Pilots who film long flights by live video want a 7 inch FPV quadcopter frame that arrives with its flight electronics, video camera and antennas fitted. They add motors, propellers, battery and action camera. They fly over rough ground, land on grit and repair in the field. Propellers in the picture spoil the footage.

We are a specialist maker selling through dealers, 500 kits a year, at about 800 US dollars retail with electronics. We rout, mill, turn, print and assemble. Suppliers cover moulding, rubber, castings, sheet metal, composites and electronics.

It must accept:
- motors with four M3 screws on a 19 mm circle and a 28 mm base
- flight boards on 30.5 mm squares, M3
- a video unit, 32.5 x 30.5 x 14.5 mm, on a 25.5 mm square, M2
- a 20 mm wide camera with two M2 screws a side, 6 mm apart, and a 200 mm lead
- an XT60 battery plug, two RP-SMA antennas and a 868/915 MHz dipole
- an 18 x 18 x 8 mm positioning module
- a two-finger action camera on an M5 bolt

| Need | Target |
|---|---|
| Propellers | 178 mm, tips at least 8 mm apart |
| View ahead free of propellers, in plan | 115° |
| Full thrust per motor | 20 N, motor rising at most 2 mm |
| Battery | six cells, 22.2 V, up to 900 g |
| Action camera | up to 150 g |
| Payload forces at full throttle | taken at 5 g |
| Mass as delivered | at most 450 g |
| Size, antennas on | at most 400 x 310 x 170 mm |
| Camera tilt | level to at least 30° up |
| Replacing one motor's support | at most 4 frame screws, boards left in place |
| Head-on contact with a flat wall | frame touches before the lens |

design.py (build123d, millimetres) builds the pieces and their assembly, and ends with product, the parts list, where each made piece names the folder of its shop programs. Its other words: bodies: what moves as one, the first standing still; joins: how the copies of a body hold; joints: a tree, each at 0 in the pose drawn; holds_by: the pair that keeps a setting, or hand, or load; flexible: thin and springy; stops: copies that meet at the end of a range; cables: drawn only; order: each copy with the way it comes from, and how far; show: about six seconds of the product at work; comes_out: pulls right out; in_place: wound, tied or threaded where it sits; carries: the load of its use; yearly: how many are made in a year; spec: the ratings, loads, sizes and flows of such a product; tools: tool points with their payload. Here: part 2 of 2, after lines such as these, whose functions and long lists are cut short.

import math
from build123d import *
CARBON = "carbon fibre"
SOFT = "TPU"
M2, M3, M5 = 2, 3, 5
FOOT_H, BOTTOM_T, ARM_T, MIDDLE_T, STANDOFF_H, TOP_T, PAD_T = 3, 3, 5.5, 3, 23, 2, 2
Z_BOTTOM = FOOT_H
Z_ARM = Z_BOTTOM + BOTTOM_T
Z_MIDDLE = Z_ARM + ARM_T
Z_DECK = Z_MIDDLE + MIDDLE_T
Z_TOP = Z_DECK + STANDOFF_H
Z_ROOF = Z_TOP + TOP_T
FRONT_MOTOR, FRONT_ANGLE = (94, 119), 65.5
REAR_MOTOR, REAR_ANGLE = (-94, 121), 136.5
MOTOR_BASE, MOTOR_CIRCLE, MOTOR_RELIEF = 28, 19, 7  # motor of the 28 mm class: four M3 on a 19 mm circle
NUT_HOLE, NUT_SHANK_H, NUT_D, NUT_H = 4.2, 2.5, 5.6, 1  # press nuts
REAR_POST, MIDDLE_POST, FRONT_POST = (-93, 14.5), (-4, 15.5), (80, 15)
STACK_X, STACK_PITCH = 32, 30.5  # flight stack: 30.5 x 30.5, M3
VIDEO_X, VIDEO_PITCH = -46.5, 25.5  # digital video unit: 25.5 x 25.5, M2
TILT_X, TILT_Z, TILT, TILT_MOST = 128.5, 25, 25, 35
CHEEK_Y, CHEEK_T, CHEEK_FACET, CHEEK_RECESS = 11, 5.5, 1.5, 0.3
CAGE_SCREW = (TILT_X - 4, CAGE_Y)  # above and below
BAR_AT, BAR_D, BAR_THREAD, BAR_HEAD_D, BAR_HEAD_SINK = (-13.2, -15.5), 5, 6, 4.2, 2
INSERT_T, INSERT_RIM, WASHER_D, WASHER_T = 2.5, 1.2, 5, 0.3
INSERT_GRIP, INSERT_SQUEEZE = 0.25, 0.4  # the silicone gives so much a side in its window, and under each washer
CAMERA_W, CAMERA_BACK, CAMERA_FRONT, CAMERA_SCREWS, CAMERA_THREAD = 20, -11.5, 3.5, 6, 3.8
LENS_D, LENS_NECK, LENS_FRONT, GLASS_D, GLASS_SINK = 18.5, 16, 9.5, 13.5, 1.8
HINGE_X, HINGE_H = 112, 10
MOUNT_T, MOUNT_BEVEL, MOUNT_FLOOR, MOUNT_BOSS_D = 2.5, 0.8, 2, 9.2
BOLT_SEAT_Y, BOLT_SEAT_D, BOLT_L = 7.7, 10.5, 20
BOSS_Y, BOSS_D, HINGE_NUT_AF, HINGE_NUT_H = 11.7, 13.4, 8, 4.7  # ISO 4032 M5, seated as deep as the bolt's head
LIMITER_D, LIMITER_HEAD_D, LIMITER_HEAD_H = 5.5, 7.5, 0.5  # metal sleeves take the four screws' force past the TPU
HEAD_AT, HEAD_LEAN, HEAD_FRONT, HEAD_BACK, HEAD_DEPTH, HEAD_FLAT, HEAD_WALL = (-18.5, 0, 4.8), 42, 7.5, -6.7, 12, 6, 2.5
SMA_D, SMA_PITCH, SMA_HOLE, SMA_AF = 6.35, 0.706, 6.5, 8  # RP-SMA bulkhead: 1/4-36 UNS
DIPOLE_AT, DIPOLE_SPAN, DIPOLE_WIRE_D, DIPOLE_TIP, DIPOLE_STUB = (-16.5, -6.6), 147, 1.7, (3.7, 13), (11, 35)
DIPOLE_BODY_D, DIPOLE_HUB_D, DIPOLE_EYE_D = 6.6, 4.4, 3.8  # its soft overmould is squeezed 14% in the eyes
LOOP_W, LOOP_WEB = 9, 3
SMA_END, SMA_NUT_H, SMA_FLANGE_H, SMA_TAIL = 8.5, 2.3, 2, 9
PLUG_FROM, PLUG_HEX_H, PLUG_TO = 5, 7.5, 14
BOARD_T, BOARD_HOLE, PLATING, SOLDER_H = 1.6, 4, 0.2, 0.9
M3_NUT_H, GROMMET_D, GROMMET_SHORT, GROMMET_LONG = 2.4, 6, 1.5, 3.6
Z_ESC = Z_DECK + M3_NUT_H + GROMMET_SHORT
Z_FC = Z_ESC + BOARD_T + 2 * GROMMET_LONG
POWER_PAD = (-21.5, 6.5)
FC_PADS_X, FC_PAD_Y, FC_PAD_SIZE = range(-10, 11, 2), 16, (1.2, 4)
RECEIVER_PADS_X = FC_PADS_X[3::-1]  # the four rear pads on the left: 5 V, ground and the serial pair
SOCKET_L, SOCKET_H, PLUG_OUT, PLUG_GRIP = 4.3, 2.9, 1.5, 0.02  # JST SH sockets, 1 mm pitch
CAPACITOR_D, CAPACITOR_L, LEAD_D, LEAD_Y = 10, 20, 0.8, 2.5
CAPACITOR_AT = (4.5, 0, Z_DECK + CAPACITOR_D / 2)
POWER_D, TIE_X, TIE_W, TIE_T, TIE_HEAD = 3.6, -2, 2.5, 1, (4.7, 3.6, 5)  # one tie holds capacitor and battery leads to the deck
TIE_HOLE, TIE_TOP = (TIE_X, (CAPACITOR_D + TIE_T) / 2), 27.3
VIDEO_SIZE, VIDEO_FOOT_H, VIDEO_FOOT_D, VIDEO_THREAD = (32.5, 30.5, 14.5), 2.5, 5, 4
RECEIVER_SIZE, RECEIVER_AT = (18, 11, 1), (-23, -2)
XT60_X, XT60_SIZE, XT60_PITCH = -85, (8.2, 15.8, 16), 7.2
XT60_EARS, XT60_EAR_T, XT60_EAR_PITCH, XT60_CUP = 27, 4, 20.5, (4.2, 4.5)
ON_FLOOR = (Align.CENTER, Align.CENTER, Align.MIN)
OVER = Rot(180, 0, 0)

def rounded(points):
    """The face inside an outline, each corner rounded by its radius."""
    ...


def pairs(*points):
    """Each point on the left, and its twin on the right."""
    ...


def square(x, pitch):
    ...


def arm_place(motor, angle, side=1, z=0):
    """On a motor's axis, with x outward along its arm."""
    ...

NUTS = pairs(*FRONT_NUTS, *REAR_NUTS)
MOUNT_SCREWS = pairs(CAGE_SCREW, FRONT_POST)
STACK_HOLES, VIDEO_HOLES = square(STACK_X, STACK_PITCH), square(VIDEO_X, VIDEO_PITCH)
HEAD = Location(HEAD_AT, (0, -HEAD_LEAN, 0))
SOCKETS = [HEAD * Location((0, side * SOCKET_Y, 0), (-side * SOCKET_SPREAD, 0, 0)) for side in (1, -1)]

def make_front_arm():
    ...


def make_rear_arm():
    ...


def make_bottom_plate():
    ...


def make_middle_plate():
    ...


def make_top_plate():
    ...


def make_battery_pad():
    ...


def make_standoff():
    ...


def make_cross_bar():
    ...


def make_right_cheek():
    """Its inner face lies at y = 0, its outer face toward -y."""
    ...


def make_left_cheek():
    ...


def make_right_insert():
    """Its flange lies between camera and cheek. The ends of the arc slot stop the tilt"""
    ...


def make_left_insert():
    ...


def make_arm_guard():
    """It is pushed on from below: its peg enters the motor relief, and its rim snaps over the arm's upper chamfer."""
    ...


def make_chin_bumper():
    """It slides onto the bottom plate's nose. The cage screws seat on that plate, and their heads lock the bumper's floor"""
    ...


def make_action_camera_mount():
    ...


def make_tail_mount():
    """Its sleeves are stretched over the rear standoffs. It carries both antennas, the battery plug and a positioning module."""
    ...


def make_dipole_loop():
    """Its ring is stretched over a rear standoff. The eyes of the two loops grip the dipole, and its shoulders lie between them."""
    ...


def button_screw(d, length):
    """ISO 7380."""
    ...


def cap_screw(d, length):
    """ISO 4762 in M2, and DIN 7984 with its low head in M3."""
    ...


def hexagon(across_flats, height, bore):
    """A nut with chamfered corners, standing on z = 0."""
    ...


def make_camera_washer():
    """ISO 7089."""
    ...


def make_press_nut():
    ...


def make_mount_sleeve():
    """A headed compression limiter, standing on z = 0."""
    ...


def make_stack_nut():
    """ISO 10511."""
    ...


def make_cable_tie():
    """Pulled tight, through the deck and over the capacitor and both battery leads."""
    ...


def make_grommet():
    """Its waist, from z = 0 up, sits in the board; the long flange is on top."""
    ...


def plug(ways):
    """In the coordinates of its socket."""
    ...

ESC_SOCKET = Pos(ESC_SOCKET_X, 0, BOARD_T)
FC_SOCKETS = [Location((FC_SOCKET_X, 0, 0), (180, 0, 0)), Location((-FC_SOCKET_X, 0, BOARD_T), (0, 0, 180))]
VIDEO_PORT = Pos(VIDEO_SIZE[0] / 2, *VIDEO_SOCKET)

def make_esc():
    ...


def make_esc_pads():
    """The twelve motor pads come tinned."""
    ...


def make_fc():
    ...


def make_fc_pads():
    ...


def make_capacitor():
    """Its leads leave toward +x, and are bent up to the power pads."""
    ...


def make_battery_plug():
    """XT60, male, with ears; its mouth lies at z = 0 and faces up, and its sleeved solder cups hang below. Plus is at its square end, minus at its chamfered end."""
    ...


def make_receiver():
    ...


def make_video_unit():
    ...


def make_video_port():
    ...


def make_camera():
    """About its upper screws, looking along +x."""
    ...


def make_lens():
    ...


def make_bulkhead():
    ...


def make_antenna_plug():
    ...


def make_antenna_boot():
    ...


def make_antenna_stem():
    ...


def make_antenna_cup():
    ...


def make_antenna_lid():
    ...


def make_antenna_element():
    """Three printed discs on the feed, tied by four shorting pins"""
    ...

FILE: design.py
def make_dipole():
    """Along y; the stub for its lead points forward and up."""
    (tip_d, tip_l), end, shoulder = DIPOLE_TIP, DIPOLE_SPAN / 2, REAR_POST[1] - LOOP_W / 2
    hub = shoulder + LOOP_W + 1
    with BuildPart() as part:
        revolve(rounded([(0, 0), (DIPOLE_BODY_D / 2, 0), (DIPOLE_BODY_D / 2, shoulder), (DIPOLE_HUB_D / 2, shoulder), (DIPOLE_HUB_D / 2, hub, 0.8), (DIPOLE_WIRE_D / 2, hub),
                         (DIPOLE_WIRE_D / 2, end - tip_l), (tip_d / 2, end - tip_l, 0.6), (tip_d / 2, end, 1.5), (0, end)]), Axis.Y)
        mirror(about=Plane.XZ)
        Cone(2.6, 1.4, DIPOLE_STUB[0], align=ON_FLOOR, rotation=(0, 90 - DIPOLE_STUB[1], 0))
    return part.part


# Places
FROM_SIDE = {1: Rot(-90, 0, 0), -1: Rot(90, 0, 0)}  # a screw's head toward +y or -y
CAGE = Pos(TILT_X, 0, TILT_Z)
CAMERA = CAGE * Rot(0, -TILT, 0)
CAMERA_SEATS = [CAMERA * Pos(0, s * (CAMERA_W / 2 + INSERT_T - INSERT_SQUEEZE), z) * FROM_SIDE[s] for z in (0, -CAMERA_SCREWS) for s in (1, -1)]
TAIL = Pos(REAR_POST[0], 0, Z_TOP)
ANTENNAS = [TAIL * socket for socket in SOCKETS]
HINGE = Pos(HINGE_X, 0, Z_ROOF + HINGE_H)
ESC, FC, VIDEO = Pos(STACK_X, 0, Z_ESC), Pos(STACK_X, 0, Z_FC), Pos(VIDEO_X, 0, Z_DECK)
XT60 = Location((XT60_X, 0, Z_TOP), (0, 0, 180))  # its square end lies on the left, at the red lead
RECEIVER = Location((*RECEIVER_AT, Z_DECK), (0, 0, 90))
DIPOLE = Pos(REAR_POST[0] + DIPOLE_AT[0], 0, Z_DECK + DIPOLE_AT[1])
ARMS = [(motor, angle, side) for motor, angle in ((FRONT_MOTOR, FRONT_ANGLE), (REAR_MOTOR, REAR_ANGLE)) for side in (1, -1)]

if __name__ == "__main__":
    front_arm, rear_arm, guard, standoff, loop = make_front_arm(), make_rear_arm(), make_arm_guard(), make_standoff(), make_dipole_loop()
    press_nut, grommet, m3_nut, bulkhead, bulkhead_nut = make_press_nut(), make_grommet(), hexagon(5.5, M3_NUT_H, M3), make_bulkhead(), hexagon(SMA_AF, SMA_NUT_H, SMA_D)
    m3 = {length: button_screw(M3, length) for length in (8, 10, 12, 16, 32)}
    m2 = {length: cap_screw(M2, length) for length in (5, 6, 8)}
    antenna_plug, boot, stem, cup, lid, element = make_antenna_plug(), make_antenna_boot(), make_antenna_stem(), make_antenna_cup(), make_antenna_lid(), make_antenna_element()
    stack_plug, video_plug, washer, stack_nut = plug(8), plug(6), make_camera_washer(), make_stack_nut()
    cage_screw, mount_sleeve = cap_screw(M3, 8), make_mount_sleeve()
    arm_z = Z_ARM + ARM_T / 2
    assembly = Compound(children=[
        Pos(0, 0, Z_BOTTOM) * make_bottom_plate(),  # Bottom plate-1
        Pos(0, 0, Z_MIDDLE) * make_middle_plate(),  # Middle plate-1
        Pos(0, 0, Z_TOP) * make_top_plate(),  # Top plate-1
        Pos(0, 0, Z_ROOF) * make_battery_pad(),  # Battery pad-1
        arm_place(*ARMS[0], arm_z) * front_arm,  # Front arm-1
        arm_place(*ARMS[1], arm_z) * OVER * front_arm,  # Front arm-2
        arm_place(*ARMS[2], arm_z) * rear_arm,  # Rear arm-1
        arm_place(*ARMS[3], arm_z) * OVER * rear_arm,  # Rear arm-2
        *[arm_place(*each) * guard for each in ARMS],  # Arm guard
        *[Pos(x, y, Z_DECK) * press_nut for x, y in NUTS],  # Press nut
        *[Pos(x, y, Z_BOTTOM) * OVER * m3[12] for x, y in NUTS],  # Arm screw
        *[Pos(x, y, Z_DECK) * standoff for x, y in pairs(FRONT_POST, MIDDLE_POST, REAR_POST)],  # Standoff
        *[Pos(x, y, Z_BOTTOM) * OVER * m3[16] for x, y in pairs(FRONT_POST, MIDDLE_POST)],  # Standoff screw
        *[Pos(x, y, Z_MIDDLE) * OVER * m3[8] for x, y in pairs(REAR_POST)],  # Tail screw
        *[Pos(x, y, Z_ROOF) * m3[8] for x, y in pairs(MIDDLE_POST, REAR_POST)],  # Top screw
        CAGE * Pos(0, CHEEK_Y) * make_left_cheek(),  # Left cheek-1
        CAGE * Pos(0, -CHEEK_Y) * make_right_cheek(),  # Right cheek-1
        CAGE * Pos(0, CAMERA_W / 2) * make_left_insert(),  # Left insert-1
        CAGE * Pos(0, -CAMERA_W / 2) * make_right_insert(),  # Right insert-1
        CAGE * Pos(BAR_AT[0], -CHEEK_Y, BAR_AT[1]) * FROM_SIDE[1] * make_cross_bar(),  # Cross bar-1
        *[CAGE * Pos(BAR_AT[0], s * (CHEEK_Y + CHEEK_T - BAR_HEAD_SINK), BAR_AT[1]) * FROM_SIDE[s] * m2[8] for s in (1, -1)],  # Bar screw
        Pos(CAGE_SCREW[0], 0) * make_chin_bumper(),  # Chin bumper-1
        *[Pos(x, y, Z_BOTTOM) * OVER * cage_screw for x, y in pairs(CAGE_SCREW)],  # Cage screw
        CAMERA * make_camera(),  # Camera-1
        CAMERA * Pos(LENS_FRONT - GLASS_SINK, 0, -CAMERA_SCREWS / 2) * make_lens(),  # Lens-1
        *[place * washer for place in CAMERA_SEATS],  # Camera washer
        *[place * Pos(0, 0, WASHER_T) * m2[5] for place in CAMERA_SEATS],  # Camera screw
        Pos(HINGE_X, 0, Z_ROOF) * make_action_camera_mount(),  # Action camera mount-1
        *[Pos(x, y, Z_ROOF) * mount_sleeve for x, y in MOUNT_SCREWS],  # Mount sleeve
        *[Pos(x, y, Z_ROOF + MOUNT_T + LIMITER_HEAD_H) * m3[10] for x, y in MOUNT_SCREWS],  # Mount screw
        HINGE * Pos(0, -BOLT_SEAT_Y) * FROM_SIDE[-1] * button_screw(M5, BOLT_L),  # Hinge bolt-1
        HINGE * Pos(0, BOLT_SEAT_Y) * FROM_SIDE[1] * hexagon(HINGE_NUT_AF, HINGE_NUT_H, M5),  # Hinge nut-1
        TAIL * make_tail_mount(),  # Tail mount-1
        *[Pos(x, y, Z_DECK) * loop for x, y in pairs(REAR_POST)],  # Dipole loop
        DIPOLE * make_dipole(),  # Dipole-1
        *[place * bulkhead for place in ANTENNAS],  # Bulkhead
        *[place * bulkhead_nut for place in ANTENNAS],  # Bulkhead nut
        *[place * antenna_plug for place in ANTENNAS],  # Antenna plug
        *[place * boot for place in ANTENNAS],  # Antenna boot
        *[place * stem for place in ANTENNAS],  # Antenna stem
        *[place * cup for place in ANTENNAS],  # Antenna cup
        *[place * element for place in ANTENNAS],  # Antenna element
        *[place * lid for place in ANTENNAS],  # Antenna lid
        *[Pos(x, y, Z_BOTTOM) * OVER * m3[32] for x, y in STACK_HOLES],  # Stack screw
        *[Pos(x, y, Z_DECK) * m3_nut for x, y in STACK_HOLES],  # Deck nut
        *[Pos(x, y, Z_ESC) * grommet for x, y in STACK_HOLES],  # Grommet
        *[Pos(x, y, Z_FC + BOARD_T) * OVER * grommet for x, y in STACK_HOLES],  # Grommet
        *[Pos(x, y, Z_FC + BOARD_T + GROMMET_SHORT) * stack_nut for x, y in STACK_HOLES],  # Stack nut
        ESC * make_esc(),  # Speed controller-1
        ESC * make_esc_pads(),  # Speed controller pads-1
        FC * make_fc(),  # Flight controller-1
        FC * make_fc_pads(),  # Flight controller pads-1
        *[place * stack_plug for place in (ESC * ESC_SOCKET, FC * FC_SOCKETS[0])],  # Stack plug
        *[place * video_plug for place in (FC * FC_SOCKETS[1], VIDEO * VIDEO_PORT)],  # Video plug
        Pos(CAPACITOR_AT) * make_capacitor(),  # Capacitor-1
        Pos(TIE_X, 0) * make_cable_tie(),  # Cable tie-1
        XT60 * make_battery_plug(),  # Battery plug-1
        RECEIVER * make_receiver(),  # Receiver-1
        VIDEO * make_video_unit(),  # Video unit-1
        VIDEO * make_video_port(),  # Video port-1
        *[Pos(x, y, Z_MIDDLE) * OVER * m2[6] for x, y in VIDEO_HOLES],  # Video screw
    ])

UP, DOWN, AHEAD, BEHIND, LEFT, RIGHT = (0, 0, 1), (0, 0, -1), (1, 0, 0), (-1, 0, 0), (0, 1, 0), (0, -1, 0)
ANTENNA_PARTS = ("Antenna plug", "Antenna boot", "Antenna stem", "Antenna cup", "Antenna element", "Antenna lid")
ANTENNA = "5.8 GHz circularly polarised antenna, 150 mm, RP-SMA"
PIGTAIL = "RP-SMA bulkhead jack with nut, on a U.FL pigtail"
ESC_UNIT = "four-channel brushless speed controller, 60 A, 3 to 6 cells, 30.5 mm"
FC_UNIT = "flight controller with gyro and barometer, 5 V 2 A and 9 V 2 A, 30.5 mm"
VIDEO_UNIT = "5.8 GHz digital video transmitter, 7.4 to 26.4 V, 25.5 mm"
CAMERA_UNIT = "digital FPV camera, 20 mm, with 200 mm coaxial lead"


def copies(name, first, last=None):
    """Copies 1 to first of a piece, or first to last."""
    return [f"{name}-{k}" for k in (range(first, last + 1) if last else range(1, first + 1))]


def made(names, material, finish):
    return {name: {"folder": name.lower().replace(" ", "_"), "material": material, "finish": finish} for name in names}


def thread(male, d, pitch, start, end):
    return {"male": male, "d": d, "pitch": pitch, "from": start, "to": end}


def put(names, way, travel=30):
    return {"put": [names] if isinstance(names, str) else names, "from": way, "travel": travel}


def point(place, *at):
    return tuple((place * Pos(*at)).position)


def heading(place, *way):
    return tuple((place * Pos(*way)).position - place.position)


def cable(d, finish, *through):
    """Each station is (point, direction), on the frame unless a body's name comes first."""
    return {"d": d, "finish": finish, "through": [list(s) if len(s) == 3 else ["frame", *s] for s in through]}


def cores(ways):
    """Place across the harness and colour of each core: plus, minus, then the signals."""
    return [(k - (ways - 1) / 2, "red rubber" if k == 0 else "black rubber" if k == 1 else "dark grey rubber") for k in range(ways)]


def pin(socket, y):
    return point(socket, PLUG_OUT, y, SOCKET_H / 2)


CORE_D = 0.8
Z_LEAD = Z_ESC + BOARD_T + PLATING + POWER_D / 2
Z_OVER_VIDEO = Z_DECK + VIDEO_FOOT_H + VIDEO_SIZE[2] + 2.2
VIDEO_BACK, VIDEO_FRONT = VIDEO_X - VIDEO_SIZE[0] / 2, VIDEO_X + VIDEO_SIZE[0] / 2
STUB = DIPOLE * Rot(0, -DIPOLE_STUB[1], 0)


def sleeved_run(side):
    """A battery lead over the video unit, and down to its cup under the battery plug."""
    y, cup_z = side * XT60_PITCH / 2, Z_TOP - XT60_SIZE[2] - XT60_CUP[1] + POWER_D / 2
    return [((VIDEO_FRONT - 3, y, Z_OVER_VIDEO), BEHIND), ((VIDEO_BACK + 3, y, Z_OVER_VIDEO + 0.7), BEHIND),
            ((VIDEO_BACK - 8.5, y, 26.8), (-1, 0, -1.9)), ((XT60_X + XT60_CUP[0] / 2, y, cup_z), (-1, 0, -0.1))]


product = {
    "name": "7 inch FPV quadcopter frame",
    "yearly": 500,
    "pieces": {
        **made(["Bottom plate", "Middle plate", "Top plate", "Front arm", "Rear arm"], CARBON, "#222225 plastic"),
        **made(["Arm guard", "Chin bumper", "Action camera mount", "Tail mount", "Dipole loop"], SOFT, "#121214 plastic"),
        **made(["Left insert", "Right insert"], "silicone", "#18181a rubber"),
        **made(["Left cheek", "Right cheek"], "aluminium 7075-T6", "black anodised"),
        **made(["Standoff", "Cross bar"], "aluminium 6061-T6", "black anodised"),
        **made(["Battery pad"], "rubber", "#34353a rubber"),
        # The frame's screws get liquid thread-lock, so they run in freely, and a round standoff that is seated holds by the friction at its foot
        "Arm screw": {"bought": "ISO7380 M3x12", "finish": "blackened steel"},
        "Standoff screw": {"bought": "ISO7380 M3x16", "finish": "blackened steel"},
        "Stack screw": {"bought": "ISO7380 M3x32", "finish": "blackened steel"},
        "Tail screw": {"bought": "ISO7380 M3x8", "finish": "blackened steel"},
        "Cage screw": {"bought": "low-head socket cap screw DIN 7984 M3 x 8", "material": "steel", "finish": "blackened steel", "grams": 0.7,
                       "threads": [thread(True, M3, 0.5, (0, 0, 0), (0, 0, -8))]},
        "Top screw": {"bought": "ISO7380 M3x8", "finish": "nickel"},
        "Mount screw": {"bought": "ISO7380 M3x10", "finish": "nickel"},
        "Mount sleeve": {"bought": "headed compression limiter for M3, 5.5 x 3, aluminium", "material": "aluminium", "finish": "black anodised", "grams": 0.15},
        "Camera screw": {"bought": "socket cap screw M2 x 5 with thread-locking patch", "material": "steel", "finish": "nickel", "grams": 0.3,
                         "threads": [thread(True, M2, 0.4, (0, 0, 0), (0, 0, -5))]},
        "Camera washer": {"bought": "ISO7089 M2", "finish": "blackened steel"},
        "Video screw": {"bought": "ISO4762 M2x6", "finish": "blackened steel"},
        "Bar screw": {"bought": "ISO4762 M2x8", "finish": "blackened steel"},
        "Hinge bolt": {"bought": "ISO7380 M5x20", "finish": "blackened steel"},
        "Hinge nut": {"bought": "ISO4032 M5", "finish": "nickel"},
        "Deck nut": {"bought": "ISO4032 M3", "finish": "blackened steel"},
        "Stack nut": {"bought": "ISO10511 M3", "finish": "blackened steel"},
        "Press nut": {"bought": "knurled broaching press nut M3, for laminates", "material": "steel", "finish": "blackened steel", "grams": 0.25,
                      "threads": [thread(False, M3, 0.5, (0, 0, -NUT_SHANK_H), (0, 0, NUT_H))]},
        "Grommet": {"bought": "silicone damping grommet M3, for flight stacks", "material": "silicone", "finish": "#303236 rubber", "grams": 0.14},
        "Speed controller": {"bought": ESC_UNIT, "material": "FR4", "finish": "black plastic", "grams": 14},
        "Speed controller pads": {"bought": ESC_UNIT, "material": "copper", "finish": "#e6dcae paint", "grams": 1},
        "Flight controller": {"bought": FC_UNIT, "material": "FR4", "finish": "black plastic", "grams": 8},
        "Flight controller pads": {"bought": FC_UNIT, "material": "copper", "finish": "#e6dcae paint", "grams": 0.5},
        "Stack plug": {"bought": "JST SH plug, 8 ways", "material": "PA6", "finish": "white plastic", "grams": 0.1},
        "Video plug": {"bought": "JST SH plug, 6 ways", "material": "PA6", "finish": "white plastic", "grams": 0.1},
        "Capacitor": {"bought": "low-ESR electrolytic capacitor 1000 uF 35 V, 10 x 20", "material": "aluminium", "finish": "black plastic", "grams": 3},
        "Cable tie": {"bought": "cable tie 2.5 x 100, nylon, 80 N", "material": "PA6", "finish": "black plastic", "grams": 0.3, "flexible": True},
        "Battery plug": {"bought": "XT60 panel plug with ears, male, 60 A", "material": "PA6", "finish": "black plastic", "grams": 5},
        "Receiver": {"bought": "868/915 MHz control receiver, 5 V 0.1 A, 11 x 18, in shrink sleeve", "material": "FR4", "finish": "black plastic", "grams": 0.6},
        "Dipole": {"bought": "868/915 MHz T dipole, overmoulded, with U.FL lead", "material": "TPE", "finish": "black plastic", "grams": 3.4},
        "Video port": {"bought": VIDEO_UNIT, "material": "stainless steel", "finish": "nickel", "grams": 0.4},
        "Video unit": {"bought": VIDEO_UNIT, "material": "aluminium", "finish": "#2f3034 paint", "grams": 28,
                       "threads": [thread(False, M2, 0.4, (x, y, 0), (x, y, VIDEO_THREAD)) for x, y in square(0, VIDEO_PITCH)]},
        "Camera": {"bought": CAMERA_UNIT, "material": "aluminium", "finish": "#2f3034 paint", "grams": 7.9,
                   "threads": [thread(False, M2, 0.4, (0, s * CAMERA_W / 2, z), (0, s * (CAMERA_W / 2 - CAMERA_THREAD), z)) for z in (0, -CAMERA_SCREWS) for s in (1, -1)]},
        "Lens": {"bought": CAMERA_UNIT, "material": "glass", "finish": "#0a100e plastic", "grams": 0.4},
        "Bulkhead": {"bought": PIGTAIL, "material": "brass", "finish": "gold", "grams": 2.8, "threads": [thread(True, SMA_D, SMA_PITCH, (0, 0, -HEAD_WALL), (0, 0, SMA_END))]},
        "Bulkhead nut": {"bought": "hexagon nut 1/4-36 UNS", "material": "brass", "finish": "gold", "grams": 0.4,
                         "threads": [thread(False, SMA_D, SMA_PITCH, (0, 0, 0), (0, 0, SMA_NUT_H))]},
        "Antenna plug": {"bought": ANTENNA, "material": "brass", "finish": "gold", "grams": 2.6,
                         "threads": [thread(False, SMA_D, SMA_PITCH, (0, 0, PLUG_FROM), (0, 0, SMA_END))]},
        "Antenna boot": {"bought": ANTENNA, "material": "PVC", "finish": "#48464c plastic", "grams": 0.3},
        "Antenna stem": {"bought": ANTENNA, "material": "copper", "finish": "black plastic", "grams": 5},
        "Antenna cup": {"bought": ANTENNA, "material": "PC", "finish": "#86e8ee plastic", "grams": 1.1},
        "Antenna element": {"bought": ANTENNA, "material": "FR4", "finish": "copper", "grams": 1},
        "Antenna lid": {"bought": ANTENNA, "material": "PC", "finish": "#86e8ee plastic", "grams": 0.4},
    },
    "bodies": {"frame": [], "camera": ["Camera-1", "Lens-1", *copies("Camera screw", 4), *copies("Camera washer", 4)], "hinge bolt": ["Hinge bolt-1"]},
    "joins": [
        *[[nut, "Middle plate-1", "press"] for nut in copies("Press nut", 8)],
        *[[guard, limb, "snap"] for guard, limb in zip(copies("Arm guard", 4), copies("Front arm", 2) + copies("Rear arm", 2))],
        *[[f"{side} insert-1", f"{side} cheek-1", "press"] for side in ("Left", "Right")],
        *[["Dipole-1", eye, "press"] for eye in copies("Dipole loop", 2)],
        *[[soft, post, "press"] for eye, post in zip(copies("Dipole loop", 2), copies("Standoff", 5, 6)) for soft in (eye, "Tail mount-1")],
        *[[metal, "Action camera mount-1", "press"] for metal in ("Hinge nut-1", *copies("Mount sleeve", 4))],
        ["Battery pad-1", "Top plate-1", "glue"],  # by its adhesive back
        ["Receiver-1", "Middle plate-1", "glue"],  # by double-sided tape
        ["Capacitor-1", "Speed controller pads-1", "solder"],
        ["Cable tie-1", "Capacitor-1", "tie"],
        # The plugs hold in their sockets by the friction locks that they are sold with
        ["Stack plug-1", "Speed controller-1", "press"], ["Stack plug-2", "Flight controller-1", "press"],
        ["Video plug-1", "Flight controller-1", "press"], ["Video plug-2", "Video unit-1", "press"],
    ],
    # The kit has no motors: its four rotor axes are the drilled pads, and these two axes are set by hand.
    "joints": [
        {"name": "camera tilt", "type": "hinge", "on": "frame", "moves": "camera", "at": (TILT_X, 0, TILT_Z), "axis": RIGHT,
         "range": [-TILT, TILT_MOST - TILT], "holds_by": ["Camera washer-1", "Left insert-1"]},
        {"name": "action camera clamp", "type": "screw", "on": "frame", "moves": "hinge bolt", "at": point(HINGE, 0, 0, 0), "axis": LEFT,
         "pitch": 0.8, "range": [-8 * 360, 0], "comes_out": True},
    ],
    "stops": [{"joint": "camera tilt", "at": at, "between": ["Camera screw-3", "Left insert-1"]} for at in (-TILT, TILT_MOST - TILT)],
    # Battery rail, 22.2 V (25.2 V full), 60 A: XT60 panel plug, two 12 AWG leads, capacitor, speed controller; its twelve motor pads stay free.
    # Battery rail, 1 A: speed controller to flight controller in the eight-way harness, with the four motor signals, current and telemetry.
    # 9 V, 2 A: flight controller to video unit in the six-way harness; the video unit feeds the camera through its coaxial lead.
    # 5 V, 0.1 A: four of the flight controller's edge pads to the receiver, with a serial line. Gyro and barometer sit on the flight controller.
    # There is no fuse or stop button: the speed controller limits the current, the radio disarms, and pulling the battery's XT60 out of the tail isolates.
    "cables": [
        *[cable(POWER_D, finish, ((STACK_X + POWER_PAD[0], s * POWER_PAD[1], Z_LEAD), (-1, -s * 0.22, 0.5)), ((TIE_X, s * (CAPACITOR_D - POWER_D) / 2, TIE_TOP - POWER_D / 2), BEHIND),
                ((-16, s * XT60_PITCH / 2, 29.6), (-1, 0, 0.55)), *sleeved_run(s)) for s, finish in ((1, "red rubber"), (-1, "black rubber"))],
        *[cable(POWER_D + 0.5, "black fabric", *sleeved_run(s)) for s in (1, -1)],  # braid, against the carbon's edges
        # Both harnesses are plugged in after the boards are mounted; their slack lets the flight controller float on its grommets, or be lifted off.
        *[cable(CORE_D, finish, (pin(ESC * ESC_SOCKET, y), AHEAD), ((STACK_X + 31, y, Z_ESC + 2), AHEAD), ((STACK_X + 35.5, y, Z_ESC + 6.5), UP),
                ((STACK_X + 31, y, Z_ESC + 11), BEHIND), (pin(FC * FC_SOCKETS[0], -y), BEHIND)) for y, finish in cores(8)],
        *[cable(CORE_D, finish, (pin(FC * FC_SOCKETS[1], -y), BEHIND), ((1, 7 + y, 33.5), (-1, 0.5, 0)), ((-7, 9.5 + y, 27), (-0.3, 0, -1)),
                ((-14, 9.5 + y, 19.8), BEHIND), ((-20.5, 9 + y, 24.5), (-0.3, 0, 1)), (pin(VIDEO * VIDEO_PORT, y), BEHIND)) for y, finish in cores(6)],
        *[cable(CORE_D, finish, (point(FC, x, FC_PAD_Y, BOARD_T + PLATING + CORE_D / 2), RIGHT), (point(FC, x, 6, 4.5), (0, -1, 0.3)),
                ((STACK_X - 14, y - 2, Z_FC + 5.5), BEHIND), ((-6, y - 8.5, 31), (-1, 0, -0.4)), ((RECEIVER_AT[0] + 6, y - 5, 22.5), (-0.5, 0.6, -1)),
                (point(RECEIVER, 2 * y, -4.3, RECEIVER_SIZE[2]), DOWN)) for x, (y, finish) in zip(RECEIVER_PADS_X, cores(4))],
        cable(2.8, "black fabric", ("camera", point(CAMERA, CAMERA_BACK, 0, -3), heading(CAMERA, -1, 0, 0)), ((100, 0, 13.5), BEHIND),
              ((68, 0, Z_DECK + 1.6), BEHIND), ((24, 0, Z_DECK + 1.5), BEHIND), ((2, 8.6, Z_DECK + 1.5), BEHIND), ((-14, 8.6, Z_DECK + 2), BEHIND), ((VIDEO_FRONT, 8, Z_DECK + 5), BEHIND)),
        cable(1.1, "black rubber", (point(RECEIVER, -7, 0, 3.1), BEHIND), ((VIDEO_FRONT - 2, -9, Z_DECK + 1.4), BEHIND),
              ((XT60_X, -9, Z_DECK + 0.7), BEHIND), ((-94, -3, Z_DECK + 0.9), (-1, 1, 0)), (point(STUB, DIPOLE_STUB[0], 0, 0), heading(STUB, -1, 0, 0))),
        *[cable(1.4, "black rubber", ((VIDEO_BACK, s * 7, Z_DECK + 12), BEHIND), ((XT60_X + 4, s * 9.2, 26), BEHIND), ((XT60_X - 4, s * 9.1, 26), BEHIND),
                ((-98, s * 5, 28), (-1, -s * 0.2, 0.6)), (point(place, 0, 0, -SMA_TAIL), heading(place, 0, 0, 1)))
          for s, place in zip((1, -1), ANTENNAS)],
    ],
    "order": [
        {"put": ["Bottom plate-1"]},
        # The long screws stand up through the bottom plate as pilots: two for each arm, eight for the deck. Each arm's tip stands on its guard.
        put(copies("Stack screw", 4), DOWN, 40),
        put(copies("Standoff screw", 4), DOWN),
        *[{"group": f"arm {k}", "steps": [{"put": [limb]}, put(f"Arm guard-{k}", DOWN, 10)]} for k, limb in enumerate(copies("Front arm", 2) + copies("Rear arm", 2), 1)],
        *[put(f"@arm {k}", UP, 40) for k in range(1, 5)],
        {"group": "deck", "steps": [{"put": ["Middle plate-1"]}, put(copies("Press nut", 8), UP)]},
        put("@deck", UP, 40),
        put(copies("Deck nut", 4), UP),
        put(copies("Standoff", 4), UP),
        put(copies("Arm screw", 8), DOWN),
        {"group": "left side", "steps": [{"put": ["Left cheek-1"]}, put("Left insert-1", RIGHT)]},
        {"group": "right side", "steps": [{"put": ["Right cheek-1"]}, put("Right insert-1", LEFT)]},
        {"group": "cage", "steps": [
            {"put": ["Camera-1", "Lens-1"]}, put("@left side", LEFT),
            put(["Camera washer-1", "Camera washer-3"], LEFT), put(["Camera screw-1", "Camera screw-3"], LEFT),
            put("Cross bar-1", RIGHT), put("Bar screw-1", LEFT),
            put("@right side", RIGHT),
            put(["Camera washer-2", "Camera washer-4"], RIGHT), put(["Camera screw-2", "Camera screw-4", "Bar screw-2"], RIGHT)]},
        put("Chin bumper-1", AHEAD),
        put("@cage", UP, 40),
        put(copies("Cage screw", 2), DOWN),
        {"group": "dipole", "steps": [{"put": ["Dipole-1"]}, put("Dipole loop-1", LEFT, 70), put("Dipole loop-2", RIGHT, 70)]},
        put(copies("Tail screw", 2), DOWN),
        put(copies("Standoff", 5, 6), UP),
        put("@dipole", UP, 40),
        put(["Video unit-1", "Video port-1"], UP),
        put(copies("Video screw", 4), DOWN),
        put("Receiver-1", UP),
        {"group": "power", "steps": [{"put": ["Speed controller-1", "Speed controller pads-1"]}, put(copies("Grommet", 4), UP, 10), put("Capacitor-1", UP)]},
        put("@power", UP),
        {"put": ["Cable tie-1"], "in_place": "tied"},
        {"group": "control", "steps": [{"put": ["Flight controller-1", "Flight controller pads-1"]}, put(copies("Grommet", 5, 8), DOWN, 10)]},
        put("@control", UP),
        put(copies("Stack nut", 4), UP),
        *[{"put": [name], "path": [(way * 8, 0, 0), (0, 0, 30)]} for name, way in (("Stack plug-1", 1), ("Stack plug-2", 1), ("Video plug-1", -1), ("Video plug-2", 1))],
        {"group": "tail", "steps": [
            {"put": ["Tail mount-1"]},
            *[{"put": [jack], "path": [heading(place, 0, 0, -22), heading(HEAD, 0, 0, -35)]} for jack, place in zip(copies("Bulkhead", 2), ANTENNAS)],
            *[put(nut, heading(place, 0, 0, 1)) for nut, place in zip(copies("Bulkhead nut", 2), ANTENNAS)]]},
        put("@tail", UP),
        put("Battery plug-1", UP),
        put("Top plate-1", UP),
        put(copies("Top screw", 4), UP),
        {"group": "mount", "steps": [{"put": ["Action camera mount-1"]}, put(copies("Mount sleeve", 4), UP), put("Hinge nut-1", LEFT), put("Hinge bolt-1", RIGHT)]},
        put("@mount", UP),
        put(copies("Mount screw", 4), UP),
        put("Battery pad-1", UP),
        *[put([f"{part}-{k}" for part in ANTENNA_PARTS], heading(place, 0, 0, 1)) for k, place in enumerate(ANTENNAS, 1)],
    ],
    "show": [
        {"move": {"camera tilt": -TILT}, "seconds": 1.2},
        {"move": {"camera tilt": TILT_MOST - TILT, "action camera clamp": -4 * 360}, "seconds": 2.4},
        {"move": {"camera tilt": 0, "action camera clamp": 0}, "seconds": 2.4},
    ],
    "tools": [{"on": "Battery pad-1", "at": (0, 0, Z_ROOF + PAD_T), "payload_kg": 0.9},
              {"on": "Action camera mount-1", "at": point(HINGE, 0, 0, 0), "payload_kg": 0.15}],
    "carries": [{"on": ["Battery pad-1"], "newtons": 45}, {"on": ["Action camera mount-1"], "newtons": 7.5}],  # the payloads at the 5 g of full throttle
    "spec": {
        "grams": 410,
        "volts": 22.2,
        "mates": [["Middle plate-1", f"holes {STACK_PITCH}"], ["Middle plate-1", f"holes {VIDEO_PITCH}"], ["Front arm-1", f"PCD {MOTOR_CIRCLE}"], ["Rear arm-1", f"PCD {MOTOR_CIRCLE}"]],
        "loads": [{"on": limb, "newtons": 20, "way": UP, "at": point(arm_place(*each), 0, 0, Z_MIDDLE)}  # full thrust of a 2806.5 motor
                  for limb, each in zip(copies("Front arm", 2) + copies("Rear arm", 2), ARMS)],
    },
}
